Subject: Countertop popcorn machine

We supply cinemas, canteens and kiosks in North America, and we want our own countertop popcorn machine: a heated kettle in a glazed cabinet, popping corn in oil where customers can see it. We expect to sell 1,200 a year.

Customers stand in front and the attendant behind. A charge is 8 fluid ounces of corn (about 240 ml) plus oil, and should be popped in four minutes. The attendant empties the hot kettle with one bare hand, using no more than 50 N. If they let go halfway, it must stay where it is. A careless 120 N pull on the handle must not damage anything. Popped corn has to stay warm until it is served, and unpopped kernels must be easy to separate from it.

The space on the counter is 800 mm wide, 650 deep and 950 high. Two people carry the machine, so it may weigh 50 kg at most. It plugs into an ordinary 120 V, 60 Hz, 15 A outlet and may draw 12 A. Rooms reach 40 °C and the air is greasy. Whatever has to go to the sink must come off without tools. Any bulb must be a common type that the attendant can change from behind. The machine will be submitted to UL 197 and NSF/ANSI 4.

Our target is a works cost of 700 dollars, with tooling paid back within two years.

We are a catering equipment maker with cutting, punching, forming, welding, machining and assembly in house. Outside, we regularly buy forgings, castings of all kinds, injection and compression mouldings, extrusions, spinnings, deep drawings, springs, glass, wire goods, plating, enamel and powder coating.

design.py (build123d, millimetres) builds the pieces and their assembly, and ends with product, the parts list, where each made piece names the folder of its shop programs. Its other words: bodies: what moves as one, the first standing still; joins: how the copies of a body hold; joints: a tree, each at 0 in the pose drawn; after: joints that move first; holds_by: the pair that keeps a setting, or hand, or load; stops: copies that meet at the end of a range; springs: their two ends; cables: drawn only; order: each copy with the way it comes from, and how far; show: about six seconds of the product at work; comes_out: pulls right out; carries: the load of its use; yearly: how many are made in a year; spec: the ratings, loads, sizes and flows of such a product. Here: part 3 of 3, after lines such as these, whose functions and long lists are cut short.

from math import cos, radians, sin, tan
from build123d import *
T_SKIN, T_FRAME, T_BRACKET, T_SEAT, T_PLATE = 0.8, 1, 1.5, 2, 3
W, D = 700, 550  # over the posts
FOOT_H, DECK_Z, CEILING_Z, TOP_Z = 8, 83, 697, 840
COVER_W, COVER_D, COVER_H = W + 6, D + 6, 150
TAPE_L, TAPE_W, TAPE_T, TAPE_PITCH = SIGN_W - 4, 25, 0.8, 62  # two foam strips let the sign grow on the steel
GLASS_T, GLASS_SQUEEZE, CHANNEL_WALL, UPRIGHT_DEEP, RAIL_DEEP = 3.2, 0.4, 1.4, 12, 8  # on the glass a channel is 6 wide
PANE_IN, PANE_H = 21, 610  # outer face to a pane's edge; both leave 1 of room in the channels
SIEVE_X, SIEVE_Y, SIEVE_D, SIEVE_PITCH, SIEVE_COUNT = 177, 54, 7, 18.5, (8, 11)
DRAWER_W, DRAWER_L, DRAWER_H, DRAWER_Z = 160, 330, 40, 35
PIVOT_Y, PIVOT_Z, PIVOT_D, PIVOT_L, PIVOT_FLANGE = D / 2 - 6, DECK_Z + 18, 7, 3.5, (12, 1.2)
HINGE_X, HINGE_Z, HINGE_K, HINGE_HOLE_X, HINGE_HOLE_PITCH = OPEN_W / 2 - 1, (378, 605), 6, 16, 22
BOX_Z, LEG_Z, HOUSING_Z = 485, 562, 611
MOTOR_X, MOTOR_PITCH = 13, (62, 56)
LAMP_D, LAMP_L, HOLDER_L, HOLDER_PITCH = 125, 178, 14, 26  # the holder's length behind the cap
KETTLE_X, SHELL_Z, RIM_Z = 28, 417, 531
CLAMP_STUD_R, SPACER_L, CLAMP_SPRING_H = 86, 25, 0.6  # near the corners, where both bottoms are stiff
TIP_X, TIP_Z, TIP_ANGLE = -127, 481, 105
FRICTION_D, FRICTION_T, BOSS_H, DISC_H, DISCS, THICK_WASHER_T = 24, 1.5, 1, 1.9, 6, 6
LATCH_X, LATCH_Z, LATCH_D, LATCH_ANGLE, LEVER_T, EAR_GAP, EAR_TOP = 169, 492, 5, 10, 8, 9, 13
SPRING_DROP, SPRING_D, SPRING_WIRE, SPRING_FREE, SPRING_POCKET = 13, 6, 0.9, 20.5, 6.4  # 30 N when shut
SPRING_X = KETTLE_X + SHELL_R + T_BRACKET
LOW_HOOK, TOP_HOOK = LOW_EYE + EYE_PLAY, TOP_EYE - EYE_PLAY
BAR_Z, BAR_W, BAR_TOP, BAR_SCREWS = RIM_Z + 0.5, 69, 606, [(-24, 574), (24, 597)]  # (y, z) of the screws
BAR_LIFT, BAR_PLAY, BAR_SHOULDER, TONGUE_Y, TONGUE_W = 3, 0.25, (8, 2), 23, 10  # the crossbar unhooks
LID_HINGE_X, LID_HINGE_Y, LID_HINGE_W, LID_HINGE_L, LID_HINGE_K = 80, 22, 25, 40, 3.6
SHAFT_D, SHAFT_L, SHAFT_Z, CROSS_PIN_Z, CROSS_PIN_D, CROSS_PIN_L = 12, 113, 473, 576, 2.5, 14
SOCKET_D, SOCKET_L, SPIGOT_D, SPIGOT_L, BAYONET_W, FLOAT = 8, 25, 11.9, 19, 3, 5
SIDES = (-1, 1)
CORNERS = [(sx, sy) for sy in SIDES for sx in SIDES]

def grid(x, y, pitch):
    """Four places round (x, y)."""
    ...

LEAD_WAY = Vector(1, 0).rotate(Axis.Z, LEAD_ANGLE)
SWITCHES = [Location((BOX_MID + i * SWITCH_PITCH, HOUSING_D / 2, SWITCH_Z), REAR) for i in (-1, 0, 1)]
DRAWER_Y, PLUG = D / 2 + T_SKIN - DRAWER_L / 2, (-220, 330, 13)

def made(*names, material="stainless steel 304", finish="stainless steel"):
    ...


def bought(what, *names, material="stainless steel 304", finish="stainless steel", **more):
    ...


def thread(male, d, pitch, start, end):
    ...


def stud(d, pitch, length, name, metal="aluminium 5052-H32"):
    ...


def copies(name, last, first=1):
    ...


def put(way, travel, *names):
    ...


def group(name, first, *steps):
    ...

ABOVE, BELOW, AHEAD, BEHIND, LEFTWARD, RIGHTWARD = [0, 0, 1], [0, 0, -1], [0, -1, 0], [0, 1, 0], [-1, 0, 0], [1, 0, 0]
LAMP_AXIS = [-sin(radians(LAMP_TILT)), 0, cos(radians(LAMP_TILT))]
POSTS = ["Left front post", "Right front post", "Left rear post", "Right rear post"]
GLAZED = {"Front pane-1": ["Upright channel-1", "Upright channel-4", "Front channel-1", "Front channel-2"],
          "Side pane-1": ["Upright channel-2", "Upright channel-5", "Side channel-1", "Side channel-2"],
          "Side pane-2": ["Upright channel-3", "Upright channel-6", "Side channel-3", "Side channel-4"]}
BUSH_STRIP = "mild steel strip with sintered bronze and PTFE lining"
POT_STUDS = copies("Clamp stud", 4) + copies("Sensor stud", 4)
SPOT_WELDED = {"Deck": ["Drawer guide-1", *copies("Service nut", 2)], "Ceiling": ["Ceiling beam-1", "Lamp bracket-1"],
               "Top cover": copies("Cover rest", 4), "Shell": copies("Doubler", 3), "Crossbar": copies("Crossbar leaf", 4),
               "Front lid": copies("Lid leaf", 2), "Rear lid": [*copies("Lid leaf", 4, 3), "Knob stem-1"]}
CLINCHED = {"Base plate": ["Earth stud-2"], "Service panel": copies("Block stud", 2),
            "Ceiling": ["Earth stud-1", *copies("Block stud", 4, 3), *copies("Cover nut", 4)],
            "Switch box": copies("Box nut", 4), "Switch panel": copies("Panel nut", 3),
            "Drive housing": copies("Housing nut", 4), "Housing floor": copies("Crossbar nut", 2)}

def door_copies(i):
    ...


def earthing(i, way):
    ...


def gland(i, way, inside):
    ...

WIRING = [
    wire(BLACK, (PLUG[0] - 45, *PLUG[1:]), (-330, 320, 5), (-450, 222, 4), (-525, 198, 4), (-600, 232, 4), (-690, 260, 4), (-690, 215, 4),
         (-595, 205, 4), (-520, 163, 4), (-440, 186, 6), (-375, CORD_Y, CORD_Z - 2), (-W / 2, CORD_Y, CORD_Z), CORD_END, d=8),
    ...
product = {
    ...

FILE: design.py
    "pieces": {
        **made("Deck", "Drawer guide", "Drawer", "Ceiling", "Ceiling beam", "Top cover", "Cover rest", "Drop panel", "Service panel", "Lamp bracket",
               "Switch box", "Switch panel", "Drive housing", "Housing floor", "Hanger strap", "Crossbar", "Front lid", "Rear lid",
               "Shell", "Doubler", "Handle", "Hinge arm", "Hinge washer", "Latch ear", "Latch lever", "Stirrer shaft", "Blade hub", "Stirrer blade",
               "Spring anchor", "Spring lug", "Knob stem"),
        **made("Latch spring", "Balance spring", material="stainless spring steel 301"),
        **made(*POSTS, material="aluminium 6063-T6", finish="aluminium"),
        **made("Upright channel", "Front channel", "Side channel", material="TPE", finish="#efe8cf plastic"),
        **made("Base plate", material="galvanised steel DX51D", finish="zinc steel"),
        **made("Sign", material="acrylic", finish="#f4c20d plastic"),
        **made("Door", material="acrylic", finish="clear"),
        **made("Elbow", material="aluminium A356", finish="aluminium"),
        **made("Pot", material="aluminium 3003-H14", finish="dark anodised aluminium"),
        **made("Heat spreader", material="aluminium 3003-H14", finish="aluminium"),
        **made("Clamp plate", material="mild steel S235", finish="nickel"),
        **made("Gasket", material="silicone", finish="dark grey rubber"),

        **made("Grip", material="phenolic laminate", finish="black plastic"),
        **made("Hinge pin", "Latch pin", material="stainless steel 303"),
        **made("Pivot bush", material="brass C360", finish="nickel"),
        **bought("TAPPING 4.2x9.5", "Side screw", "Rear screw", "Pivot screw", "Hinge screw"),
        **bought("TAPPING 2.9x9.5", "Catch screw"),

        **bought("ISO7045 M4x8", "Holder screw", "Box screw", "Panel screw", "Cover screw", "Service screw"),
        **bought("ISO7045 M4x10", "Motor screw"), **bought("ISO7045 M4x14", "Door screw"),
        # the knobs' screws go in with thread-locking compound
        **bought("ISO7045 M5x8", "Lid knob screw"), **bought("ISO7045 M5x10", "Housing screw"),
        **bought("ISO7045 M5x12", "Door knob screw", "Kettle earth screw"), **bought("ISO7045 M5x16", "Foot screw"),
        **bought("ISO7045 M6x12", "Shell screw", "Elbow screw"), **bought("ISO7045 M6x20", "Strap screw"),
        **bought("ISO4762 M5x12", "Ceiling screw"), **bought("ISO4762 M5x50", "Grip screw"),
        **bought("slotted shoulder screw M5 x 6, shoulder 8 x 2, stainless", "Crossbar screw", threads=[thread(True, 5, 0.8, (0, 0, 0), (0, 0, -6))]),
        **bought("ISO4032 M3", "Sensor nut"), **bought("ISO4032 M4", "Block nut", "Earth nut", "Earth seat nut"),
        **bought("serrated flange nut M4, class 8, zinc plated", "Spreader nut", material="steel, class 8", finish="zinc steel",
                 threads=[thread(False, 4, 0.7, (0, 0, 0), (0, 0, 4.6))]),
        **bought("ISO4032 M5", "Kettle earth nut"), **bought("ISO4032 M6", "Strap nut"),
        **bought("ISO10511 M4", "Door nut"), **bought("ISO7040 M10", "Hinge nut"),
        **bought("DIN1587 M5", "Kettle earth cap nut"), **bought("DIN1587 M6", "Strap cap nut"),
        **bought("hexagon spacer nut M6 x 25, 10 across flats, stainless", "Clamp nut", threads=[thread(False, 6, 1, (0, 0, 0), (0, 0, SPACER_L))]),
        **bought("hexagon weld nut DIN 929 M4, stainless", "Service nut", threads=[thread(False, 4, 0.7, (0, 0, 0), (0, 0, 3.5))]),
        # clinch parts of the hardened stainless grade that sets in stainless sheet
        **bought("CLINCH M4", "Box nut", "Panel nut", "Cover nut", material="stainless steel 420"),
        **bought("CLINCH M5", "Housing nut", "Crossbar nut", material="stainless steel 420"),
        **bought("STUD M4x10", "Earth stud", "Block stud", material="stainless steel 420"),
        **bought("ISO7089 M4", "Door washer"), **bought("ISO7089 M6", "Strap washer"), **bought("ISO7089 M10", "Nut washer"),
        # lock washers are drawn as plain rings, pressed flat
        **bought("toothed lock washer DIN 6797 M4", "Earth washer"), **bought("toothed lock washer DIN 6797 M5", "Kettle earth washer"),
        **bought("spring lock washer M4, DIN 127 B, 4.1 x 7.6 x 0.9", "Motor washer"),
        **bought("spring lock washer M6, DIN 127 B, 6.1 x 11.8 x 1.6", "Elbow washer"),
        **bought("spring lock washer M5, DIN 7980, square section, 5.1 x 8.8 x 1.6", "Grip washer"),
        # the hinge's discs are pressed to 1130 N, the clamp's to 290 N
        **bought("disc spring DIN 2093 A, 25 x 12.2 x 1.5, 2930 N, stainless", "Disc spring", material="stainless spring steel 301"),
        **bought("disc spring DIN 2093 B, 12.5 x 6.2 x 0.5, 293 N, stainless", "Clamp spring", material="stainless spring steel 301"),
        # it rides over the journal's end, so that the nut can take up 3 mm of wear
        **bought("thick washer DIN 7349, 13 x 30 x 6, stainless", "Thick washer"),
        # the friction washers run dry, their lined faces on the stainless arm and hinge washer
        **bought("composite thrust washer 12.2 x 24 x 1.5, PTFE-lined, lead-free", "Friction washer", material=BUSH_STRIP, finish="tin-plated steel", grams=4),
        **bought("wrapped composite bush 15 x 17 x 8, lead-free", "Front hinge bush", material=BUSH_STRIP, finish="tin-plated steel", grams=3),
        **bought("wrapped composite bush 12 x 14 x 6, lead-free", "Rear hinge bush", material=BUSH_STRIP, finish="tin-plated steel", grams=2),
        **bought("DIN6799 4", "Latch clip"),
        **stud(3, 0.5, 6, "Sensor stud"), **stud(6, 1, 20, "Clamp stud"), **stud(4, 0.7, 10, "Deck stud", "stainless steel 304"),
        **bought("slotted spring pin ISO 8752 2.5 x 14, stainless", "Cross pin", material="stainless spring steel 301", flexible=True),
        **bought("rubber foot 25 x 8 with moulded-in washer, screw hole M5, 14 kg", "Foot", material="rubber", finish="black rubber"),
        **bought(f"toughened glass {GLASS_T} mm, edges ground, {W - 2 * PANE_IN} x {PANE_H}", "Front pane", material="glass", finish="clear"),
        **bought(f"toughened glass {GLASS_T} mm, edges ground, {D - 2 * PANE_IN} x {PANE_H}", "Side pane", material="glass", finish="clear"),
        **bought("butt hinge 40 x 50 x 1.5, stainless, 2 screws a leaf", "Post leaf", "Door leaf"),
        **bought("butt hinge 40 x 25 x 0.8, stainless, undrilled", "Crossbar leaf", "Lid leaf"),
        **bought("ball knob DIN 319 C20, M5, black", "Door knob", "Lid knob", material="bakelite", finish="black plastic",
                 threads=[thread(False, 5, 0.8, (0, 0, 0), (0, 0, 8))]),
        **bought("cylindrical knob 14 x 40 with M5 stud, black", "Latch knob", material="bakelite", finish="black plastic",
                 threads=[thread(True, 5, 0.8, (0, 0, 0), (0, 0, -7))]),
        **bought("magnetic catch 32 x 13, 3 kg", "Magnetic catch", material="ferrite magnet in PA6", finish="white plastic", grams=8),
        **bought("push-on strike plate 30 x 15, spring clip for 5 mm glass doors", "Strike", material="stainless steel 420", flexible=True),
        **bought(f"double-sided acrylic foam tape {TAPE_W} x {TAPE_T}, 90 C, cut to {TAPE_L}", "Sign tape", material="foam", finish="grey rubber", grams=9),
        # a hollow bulb, silvered but for its face
        **bought("reflector heat lamp bulb R40, E26, 120 V 75 W, shatter-proof", "Lamp", material="glass", finish="chrome", grams=130,
                 threads=[thread(True, 26, 3.63, (0, 0, LAMP_L - 26), (0, 0, LAMP_L - 5))]),
        **bought("porcelain lamp holder E26, 250 V 660 W", "Lamp holder", material="ceramic", finish="white ceramic", grams=80,
                 threads=[thread(False, 26, 3.63, (0, 0, -HOLDER_L - 26), (0, 0, -HOLDER_L)),
                          *[thread(False, 4, 0.7, (0, s * HOLDER_PITCH / 2, 0), (0, s * HOLDER_PITCH / 2, -8)) for s in SIDES]]),
        **bought("shaded-pole gear motor 120 V 40 W, 45 rpm, 2 N m, with fan, thermally protected", "Gearmotor", material="steel",
                 finish="zinc steel", grams=1100,
                 threads=[thread(False, 4, 0.7, (x, y, 0), (x, y, 10)) for x, y in grid(MOTOR_X - KETTLE_X, 0, MOTOR_PITCH)]),
        **bought("shaded-pole gear motor 120 V 40 W, 45 rpm, 2 N m, with fan, thermally protected", "Motor shaft"),
        **bought("ring heating element 120 V 1100 W, 160 x 108", "Heating element", grams=350),
        **bought("stud-mounted ceramic thermostat, opens at 210 C, 120 V 15 A", "Thermostat", material="ceramic", finish="white ceramic", grams=8),
        **bought("stud-mounted ceramic one-shot thermal cut-out, opens at 260 C, 120 V 15 A", "Safety cut-out", material="ceramic", finish="white ceramic", grams=8),
        **bought("strip heater 120 V 50 W with thermostat 120 C and thermal fuse", "Deck heater", grams=220),
        **bought("snap-in rocker switch, 1-pole, 125 V 16 A", "Switch", "Rocker", material="pa66", finish="black plastic"),
        **bought("terminal block, 4 poles, 4 mm2, 450 V, 32 A", "Terminal block", material="pa66", finish="white plastic", grams=20),
        **bought("crimp ring terminal M4, 1.5-2.5 mm2", "Earth terminal", material="copper", finish="tin"),
        **bought("high-temperature crimp ring terminal M5, 1.5-2.5 mm2", "Kettle earth terminal", material="nickel-plated steel", finish="nickel"),
        **bought("rubber grommet for a 20 mm hole, 20 x 15, 1 mm panel", "Box grommet", material="rubber", finish="black rubber"),
        **bought("silicone grommet for a 48 mm hole, 48 x 39.5, 1 mm panel", "Lamp grommet", material="silicone", finish="black rubber"),
        **bought("stainless cable gland M16 x 1.5, silicone seal, cable 5 to 9 mm, IP68, 180 C", "Lead gland",
                 threads=[thread(True, 16, 1.5, (0, 0, 0), (0, 0, -8))]),
        **bought("hex lock nut M16 x 1.5, 19 across flats, 2.8 high, stainless", "Gland nut", threads=[thread(False, 16, 1.5, (0, 0, 0), (0, 0, 2.8))]),
        **bought("silicone sealing washer 16 x 20 x 3", "Gland seal", material="silicone", finish="black rubber"),  # thick, to follow the shell's curve
        **bought("push-in bumper 8 x 2 for a 4 mm hole, 2 mm panel", "Panel bumper", material="silicone", finish="black rubber"),
        # holder, cap and fuse are one piece here
        **bought("snap-in fuse holder, double-D hole 14, with slow fuse 6.3 x 32, 125 V 15 A", "Fuse holder", material="pa66",
                 finish="black plastic", grams=14),
        **bought("snap-in cable bushing for an 8 mm hole, bore 6.4", "Post bush", "Ceiling bush", material="pa6", finish="black plastic", flexible=True),
        **bought("snap-in strain relief for SJT 16/3 cord, double-D hole 14", "Strain relief", material="pa6", finish="black plastic"),
        **bought("moulded mains plug NEMA 5-15P on SJT 16/3 cord, 125 V 13 A", "Plug", material="pvc", finish="black plastic", grams=27),
    },
    "bodies": {
        "frame": ["Base plate-1"],
        "kettle": [name + "-1" for name in ("Shell", "Pot", "Gasket", "Heating element", "Clamp plate", "Thermostat", "Safety cut-out",
                                            "Kettle earth terminal", "Kettle earth screw", "Kettle earth washer", "Kettle earth nut",
                                            "Kettle earth cap nut", "Hinge arm", "Hinge pin", "Hinge washer", "Thick washer", "Nut washer", "Hinge nut",
                                            "Spring lug", "Latch ear", "Latch pin", "Latch clip", "Latch spring", "Handle", "Grip", "Grip washer", "Grip screw")]
                  + ["Lead gland-2", "Gland seal-2", "Gland nut-2", *POT_STUDS, *copies("Doubler", 3), *copies("Disc spring", DISCS)]
                  + [copy for name in ("Clamp spring", "Clamp nut", "Sensor nut", "Shell screw") for copy in copies(name, 4)],
        "lever": ["Latch lever-1", "Latch knob-1"],
        "drive": ["Motor shaft-1", "Cross pin-1"], "stirrer": ["Stirrer shaft-1", "Blade hub-1", "Stirrer blade-1"],
        "front lid": ["Front lid-1", *copies("Lid leaf", 2)],
        "rear lid": ["Rear lid-1", *copies("Lid leaf", 4, 3), "Knob stem-1", "Lid knob-1", "Lid knob screw-1"],
        "left door": door_copies(1), "right door": door_copies(2),
        "drop panel": ["Drop panel-1"], "drawer": ["Drawer-1"],
        "lamp switch": ["Rocker-1"], "motor switch": ["Rocker-2"], "heat switch": ["Rocker-3"],
    },
    "joins": [
        # spot and projection welds
        *[[copy, sheet + "-1", "weld"] for sheet, parts in SPOT_WELDED.items() for copy in parts],
        # TIG seams
        *[[a, b, "weld"] for a, b in (("Housing floor-1", "Drive housing-1"), ("Hinge arm-1", "Shell-1"), ("Latch ear-1", "Shell-1"),
                                      ("Spring anchor-1", "Drive housing-1"), ("Spring lug-1", "Shell-1"),
                                      ("Handle-1", "Shell-1"), ("Stirrer blade-1", "Blade hub-1"), ("Blade hub-1", "Stirrer shaft-1"))],
        # stud welds
        *[[copy, "Pot-1", "weld"] for copy in POT_STUDS], *[[copy, "Deck-1", "weld"] for copy in copies("Deck stud", 7)],
        *[["Crossbar-1", copy, "rests"] for copy in (*copies("Crossbar screw", 2), "Hanger strap-1")],
        # clinched: the sheet flows into the part's undercut
        *[[copy, sheet + "-1", "press"] for sheet, parts in CLINCHED.items() for copy in parts],
        ["Front hinge bush-1", "Elbow-1", "press"], ["Rear hinge bush-1", "Elbow-1", "press"],  # sold oversize, drawn as fitted
        ["Cross pin-1", "Motor shaft-1", "press"],  # 2.85 across when free, drawn as fitted
        *[[channel, pane, "clamp"] for pane, channels in GLAZED.items() for channel in channels],  # their lips grip the glass
        *[[strip, copy, "glue"] for strip in copies("Sign tape", 2) for copy in ("Sign-1", "Top cover-1")],  # foam tape, on degreased faces
        ["Strike-1", "Door-1", "clamp"], ["Strike-2", "Door-2", "clamp"],
        *[[copy, "Switch panel-1", "snap"] for copy in copies("Switch", 3)],
        *[[copy, "Switch box-1", "snap"] for copy in copies("Box grommet", 2)],
        ["Lamp grommet-1", "Ceiling-1", "snap"], ["Post bush-1", "Left rear post-1", "snap"], ["Ceiling bush-1", "Ceiling-1", "snap"],
        ["Strain relief-1", "Deck-1", "snap"], ["Fuse holder-1", "Deck-1", "snap"],
        ["Panel bumper-1", "Left rear post-1", "snap"], ["Panel bumper-2", "Right rear post-1", "snap"], ["Latch clip-1", "Latch pin-1", "snap"],
    ],
    "joints": [
        {"name": "latch", "type": "hinge", "on": "kettle", "moves": "lever", "at": [LATCH_X, 0, LATCH_Z], "axis": [0, 1, 0], "range": [0, LATCH_ANGLE]},
        # the latch locks the kettle up; once it is free, the balance spring carries it and the friction washers hold it wherever it is let go
        {"name": "tip", "type": "hinge", "on": "frame", "moves": "kettle", "at": [TIP_X, 0, TIP_Z], "axis": [0, 1, 0], "range": [0, TIP_ANGLE],
         "after": {"latch": LATCH_ANGLE}, "holds_by": ["Latch lever-1", "Hanger strap-1"]},
        {"name": "stir", "type": "hinge", "on": "frame", "moves": "drive", "at": [KETTLE_X, 0, HOUSING_Z], "axis": [0, 0, -1]},
        {"name": "float", "type": "slide", "on": "drive", "moves": "stirrer", "at": [KETTLE_X, 0, CROSS_PIN_Z], "axis": [0, 0, 1], "range": [0, FLOAT],
         "holds_by": "load"},
        *[{"name": name, "type": "hinge", "on": "frame", "moves": name, "at": [KETTLE_X, s * LID_HINGE_Y, BAR_Z + T_BRACKET + LID_HINGE_K / 2],
           "axis": [s, 0, 0], "range": [0, angle], "holds_by": by}
          for name, s, angle, by in (("front lid", -1, 57.5, "load"), ("rear lid", 1, 48, "hand"))],  # corn lifts the rear lid too
        *[{"name": name, "type": "hinge", "on": "frame", "moves": name, "at": [s * HINGE_X, (D + HINGE_K) / 2, HINGE_Z[0]],
           "axis": [0, 0, -s], "range": [0, 165], "holds_by": [f"Strike-{i}", f"Magnetic catch-{i}"]}
          for name, s, i in (("left door", -1, 1), ("right door", 1, 2))],
        {"name": "drop panel", "type": "hinge", "on": "frame", "moves": "drop panel", "at": [0, PIVOT_Y, PIVOT_Z], "axis": [-1, 0, 0],
         "range": [0, 90], "holds_by": ["Panel bumper-1", "Drop panel-1"]},  # a bumper in each rear post holds it
        {"name": "drawer", "type": "slide", "on": "frame", "moves": "drawer", "at": [SIEVE_X, DRAWER_Y, DRAWER_Z], "axis": [0, 1, 0],
         "range": [0, DRAWER_L], "comes_out": True},
        *[{"name": name, "type": "hinge", "on": "frame", "moves": name, "at": list(place.position + (0, 1.1, 0)), "axis": [-1, 0, 0], "range": [0, 16]}
          for name, place in zip(("lamp switch", "motor switch", "heat switch"), SWITCHES)],
    ],
    "stops": [
        {"joint": "tip", "at": 0, "between": ["Latch ear-1", "Hanger strap-1"]},
        {"joint": "tip", "at": TIP_ANGLE, "between": ["Hinge arm-1", "Elbow-1"]},
        {"joint": "latch", "at": 0, "between": ["Latch lever-1", "Latch ear-1"]},
        {"joint": "latch", "at": LATCH_ANGLE, "between": ["Latch lever-1", "Latch ear-1"]},
        *[{"joint": "float", "at": z, "between": ["Stirrer shaft-1", "Cross pin-1"]} for z in (0, FLOAT)],
        {"joint": "front lid", "at": 0, "between": ["Lid leaf-1", "Crossbar-1"]},
        {"joint": "rear lid", "at": 0, "between": ["Lid leaf-3", "Crossbar-1"]},
        {"joint": "drop panel", "at": 0, "between": ["Drop panel-1", "Deck-1"]},
        {"joint": "drop panel", "at": 90, "between": ["Drop panel-1", "Deck-1"]},
        {"joint": "drawer", "at": 0, "between": ["Drawer-1", "Drawer guide-1"]},
    ],
    "springs": [{"copy": "Latch spring-1", "from": ["kettle", [SPRING_X, 0, LATCH_Z - SPRING_DROP]], "to": ["lever", [LATCH_X, 0, LATCH_Z - SPRING_DROP]]},
                {"copy": "Balance spring-1", "from": ["kettle", list(LOW_HOOK)], "to": ["frame", list(TOP_HOOK)]}],
    "cables": WIRING,
    "order": [
        {"put": ["Base plate-1"]}, put(BELOW, 20, *CLINCHED["Base plate"]),
        put(ABOVE, 30, *POSTS), put(BELOW, 20, *copies("Foot", 4)), put(BELOW, 30, *copies("Foot screw", 4)),
        put(RIGHTWARD, 20, "Post bush"), *earthing(2, ABOVE),
        group("deck", "Deck-1", put(BELOW, 90, *SPOT_WELDED["Deck"], *copies("Deck stud", 7)), put(BELOW, 90, "Heat spreader"),
              put(BELOW, 90, "Deck heater"), put(BELOW, 90, *copies("Spreader nut", 6)), put(BELOW, 60, "Earth seat nut"),
              *earthing(3, BELOW), put(LEFTWARD, 30, "Strain relief"), put(BEHIND, 60, "Fuse holder")),
        put(ABOVE, 700, "@deck"),
        put(LEFTWARD, 20, *copies("Side screw", 2), *copies("Side screw", 6, 5)),
        put(RIGHTWARD, 20, *copies("Side screw", 4, 3), *copies("Side screw", 8, 7)), put(BEHIND, 20, *copies("Rear screw", 4)),
        # the base's wires are drawn out through the rear skirt and connected on the service panel
        group("service panel", "Service panel-1", put(BELOW, 20, *CLINCHED["Service panel"]), put(ABOVE, 60, "Terminal block-1"),
              put(ABOVE, 60, *copies("Block nut", 2))),
        put(BEHIND, 120, "@service panel"), put(BEHIND, 20, *copies("Service screw", 2)),
        *[step for pane, (a, b, low, high) in GLAZED.items() for step in (
            group(pane[:-2] + pane[-1], pane, put(LEFTWARD if "Front" in pane else AHEAD, 20, a), put(RIGHTWARD if "Front" in pane else BEHIND, 20, b),
                  put(BELOW, 20, low), put(ABOVE, 20, high)), put(ABOVE, 620, "@" + pane[:-2] + pane[-1]))],
        group("housing floor", "Housing floor-1", put(LEFTWARD, 20, *copies("Crossbar nut", 2))),
        group("elbow", "Elbow-1", put(AHEAD, 20, "Front hinge bush"), put(BEHIND, 20, "Rear hinge bush")),

        group("drive", "Drive housing-1", put(BELOW, 140, *copies("Housing nut", 4)), put(BELOW, 140, "@housing floor"), put(BEHIND, 30, "Spring anchor"),
              put(BELOW, 20, "@elbow"), put(ABOVE, 150, *copies("Elbow washer", 2)), put(ABOVE, 150, *copies("Elbow screw", 2)),
              *gland(1, BEHIND, [[0, -15, 0], [-80, 0, 0]]), put(RIGHTWARD, 200, *copies("Crossbar screw", 2)),
              put(ABOVE, 140, "Gearmotor", "Motor shaft"), put(BELOW, 20, *copies("Motor washer", 4)), put(BELOW, 20, *copies("Motor screw", 4))),
        group("switch panel", "Switch panel-1", put(ABOVE, 20, *copies("Panel nut", 2)), put(BELOW, 20, "Panel nut-3"),
              *[put(BEHIND, 40, f"Switch-{i}", f"Rocker-{i}") for i in (1, 2, 3)]),
        group("switch box", "Switch box-1", put(BELOW, 20, *copies("Box nut", 4)), put(ABOVE, 20, "Box grommet-1"),
              put(RIGHTWARD, 20, "Box grommet-2"), put(BEHIND, 40, "@switch panel"),
              put(BELOW, 20, *copies("Panel screw", 2))),
        group("lids", "Crossbar-1", *[put(ABOVE, 100, f"Crossbar leaf-{i}", f"Lid leaf-{i}") for i in (1, 2, 3, 4)],
              put(ABOVE, 20, "Front lid", "Rear lid"), put(ABOVE, 20, "Knob stem"), put(ABOVE, 20, "Lid knob"), put(BELOW, 20, "Lid knob screw")),
        # the hub is set on a feeler in the latched kettle before it is welded
        group("stirrer", "Blade hub-1", put(BELOW, 20, "Stirrer blade"), put(ABOVE, 30, "Stirrer shaft")),
        group("shell", "Shell-1", put(ABOVE, 80, *copies("Doubler", 3)), put(LEFTWARD, 20, "Hinge arm"), put(RIGHTWARD, 20, "Latch ear"),
              put(BEHIND, 40, "Handle", "Spring lug"), *gland(2, list(LEAD_WAY), [list(LEAD_WAY * -15), [0, 0, 100]]),
              put(ABOVE, 100, "Kettle earth terminal"), put(ABOVE, 100, "Kettle earth screw"), put(BELOW, 20, "Kettle earth washer"),
              put(BELOW, 20, "Kettle earth nut"), put(BELOW, 20, "Kettle earth cap nut"), put(ABOVE, 20, "Gasket")),
        # the clamp nuts press the element on through their springs, and their ends set the gasket's squeeze
        group("kettle", "Pot-1", put(BELOW, 50, *POT_STUDS), put(BELOW, 60, "Heating element", "Thermostat", "Safety cut-out"),
              put(BELOW, 60, *copies("Sensor nut", 4)), put(BELOW, 60, "Clamp plate"), put(BELOW, 60, *copies("Clamp spring", 4)),
              put(BELOW, 60, *copies("Clamp nut", 4)), put(BELOW, 110, "@shell"), put(BELOW, 30, *copies("Shell screw", 4)),
              *[put(BEHIND, 100, name) for name in ("Grip", "Grip washer", "Grip screw")]),
        group("lever", "Latch lever-1", put(BEHIND, 20, "Latch knob"), put(LEFTWARD, 20, "Latch spring")),
        group("head", "Ceiling-1", put(BELOW, 20, "Earth stud", *copies("Block stud", 4, 3)),
              *[{"put": [f"Cover nut-{i}"], "path": [[-10 * sx, 0, 0], [0, 0, 40]]} for i, (sx, sy) in enumerate(CORNERS, 1)],
              put(ABOVE, 40, "Ceiling beam", "Lamp bracket"), put(ABOVE, 40, "Ceiling bush", "Terminal block-2"),
              put(ABOVE, 40, *copies("Block nut", 4, 3)), *earthing(1, ABOVE), put(BELOW, 20, "Lamp grommet"),
              put([-a for a in LAMP_AXIS], 60, "Lamp holder"), put(LAMP_AXIS, 20, *copies("Holder screw", 2)),
              put(BELOW, 20, *copies("Magnetic catch", 2)), put(BELOW, 20, *copies("Catch screw", 4)),
              put(BELOW, 30, "@switch box"), put(ABOVE, 40, "Panel screw-3", *copies("Box screw", 4)),
              put(RIGHTWARD, 540, "@drive"), put(ABOVE, 40, *copies("Housing screw", 4)),
              put(BELOW, 200, "Hanger strap"),
              put(ABOVE, 40, *copies("Strap washer", 2)), put(ABOVE, 40, *copies("Strap screw", 2)), put(BELOW, 200, *copies("Strap washer", 4, 3)),
              put(BELOW, 200, *copies("Strap nut", 2)), put(BELOW, 200, *copies("Strap cap nut", 2)),
              {"put": ["@lids"], "path": [[0, 0, BAR_LIFT], [0, 450, 0]]},
              put(BELOW, 150, "@stirrer"), {"put": ["Cross pin-1"], "path": [[20, 0, 0], [0, -300, 0]]},
              put(BELOW, 150, "@kettle"), put(BELOW, 150, "Friction washer-1"), put(AHEAD, 350, "Hinge pin"),
              *[put(BEHIND, 300, copy) for copy in ("Friction washer-2", "Hinge washer", *copies("Disc spring", DISCS), "Thick washer", "Nut washer", "Hinge nut")],
              put(RIGHTWARD, 220, "@lever"), put(AHEAD, 300, "Latch pin"), put(RIGHTWARD, 220, "Latch clip"), put(BEHIND, 300, "Balance spring")),
        put(ABOVE, 320, "@head"), put(ABOVE, 50, *copies("Ceiling screw", 4)),
        group("drop panel", "Drop panel-1", put(LEFTWARD, 10, "Pivot bush-1"), put(RIGHTWARD, 10, "Pivot bush-2")),
        put(RIGHTWARD, 20, "Panel bumper-1"), put(LEFTWARD, 20, "Panel bumper-2"), put(BEHIND, 80, "@drop panel"),
        *[{"put": [f"Pivot screw-{i}"], "path": [[-20 * s, 0, 0], [0, 60, 0]]} for i, s in zip((1, 2), SIDES)],
        # the bulb goes in as the operator changes it: through the left doorway, over the drop panel and under the switch box
        {"put": ["Lamp-1"], "path": [[-260 * a for a in LAMP_AXIS], [0, 340, 0], [0, 0, 70], [0, 220, 0]]},
        *[step for i in (1, 2) for step in (
            group(f"door {i}", f"Door-{i}", *[put(BEHIND, 20, f"Post leaf-{k}", f"Door leaf-{k}") for k in (2 * i - 1, 2 * i)],
                  put(BEHIND, 30, f"Door knob-{i}", *copies("Door screw", 4 * i, 4 * i - 3)),
                  put(ABOVE, 20, f"Strike-{i}"), put(AHEAD, 20, f"Door knob screw-{i}", *copies("Door washer", 4 * i, 4 * i - 3)),
                  put(AHEAD, 20, *copies("Door nut", 4 * i, 4 * i - 3))), put(BEHIND, 60, f"@door {i}"))],
        put(BEHIND, 60, *copies("Hinge screw", 8)), put(BEHIND, DRAWER_L + 50, "Drawer"),
        group("cover", "Top cover-1", put(BELOW, 80, *copies("Cover rest", 4)), put(AHEAD, 20, *copies("Sign tape", 2)), put(AHEAD, 20, "Sign")),
        put(ABOVE, 160, "@cover"),
        put(LEFTWARD, 20, "Cover screw-1", "Cover screw-3"), put(RIGHTWARD, 20, "Cover screw-2", "Cover screw-4"),
        put(BEHIND, 50, "Plug"),
    ],
    "show": [
        {"move": {"lamp switch": 16, "motor switch": 16, "heat switch": 16}, "seconds": 0.3}, {"light": True, "seconds": 0.4},
        {"move": {"stir": 360}, "seconds": 1.3, "steady": True},
        {"move": {"stir": 720, "front lid": 35, "rear lid": 35}, "seconds": 1.3, "steady": True},
        {"move": {"front lid": 0, "rear lid": 0, "left door": 100, "right door": 100}, "seconds": 0.8},
        {"move": {"latch": LATCH_ANGLE}, "seconds": 0.3}, {"move": {"tip": TIP_ANGLE}, "seconds": 1.2},
        {"move": {"tip": 0}, "seconds": 1}, {"move": {"latch": 0}, "seconds": 0.2},
    ],
    "carries": [{"on": ["Pot-1"], "newtons": 5}, {"on": ["Deck-1"], "newtons": 30}],  # a charge of corn and oil; a full cabinet

    "spec": {"volts": 120, "watts": 1265, "hot": {"Heating element-1": 260, "Pot-1": 225, "Deck heater-1": 120},
             "size": [COVER_W, None, TOP_Z], "grams": 42800,
             "loads": [{"joint": "stir", "newton_metres": 2}, {"joint": "latch", "newtons": 150}, {"joint": "tip", "newtons": 150}]},
}
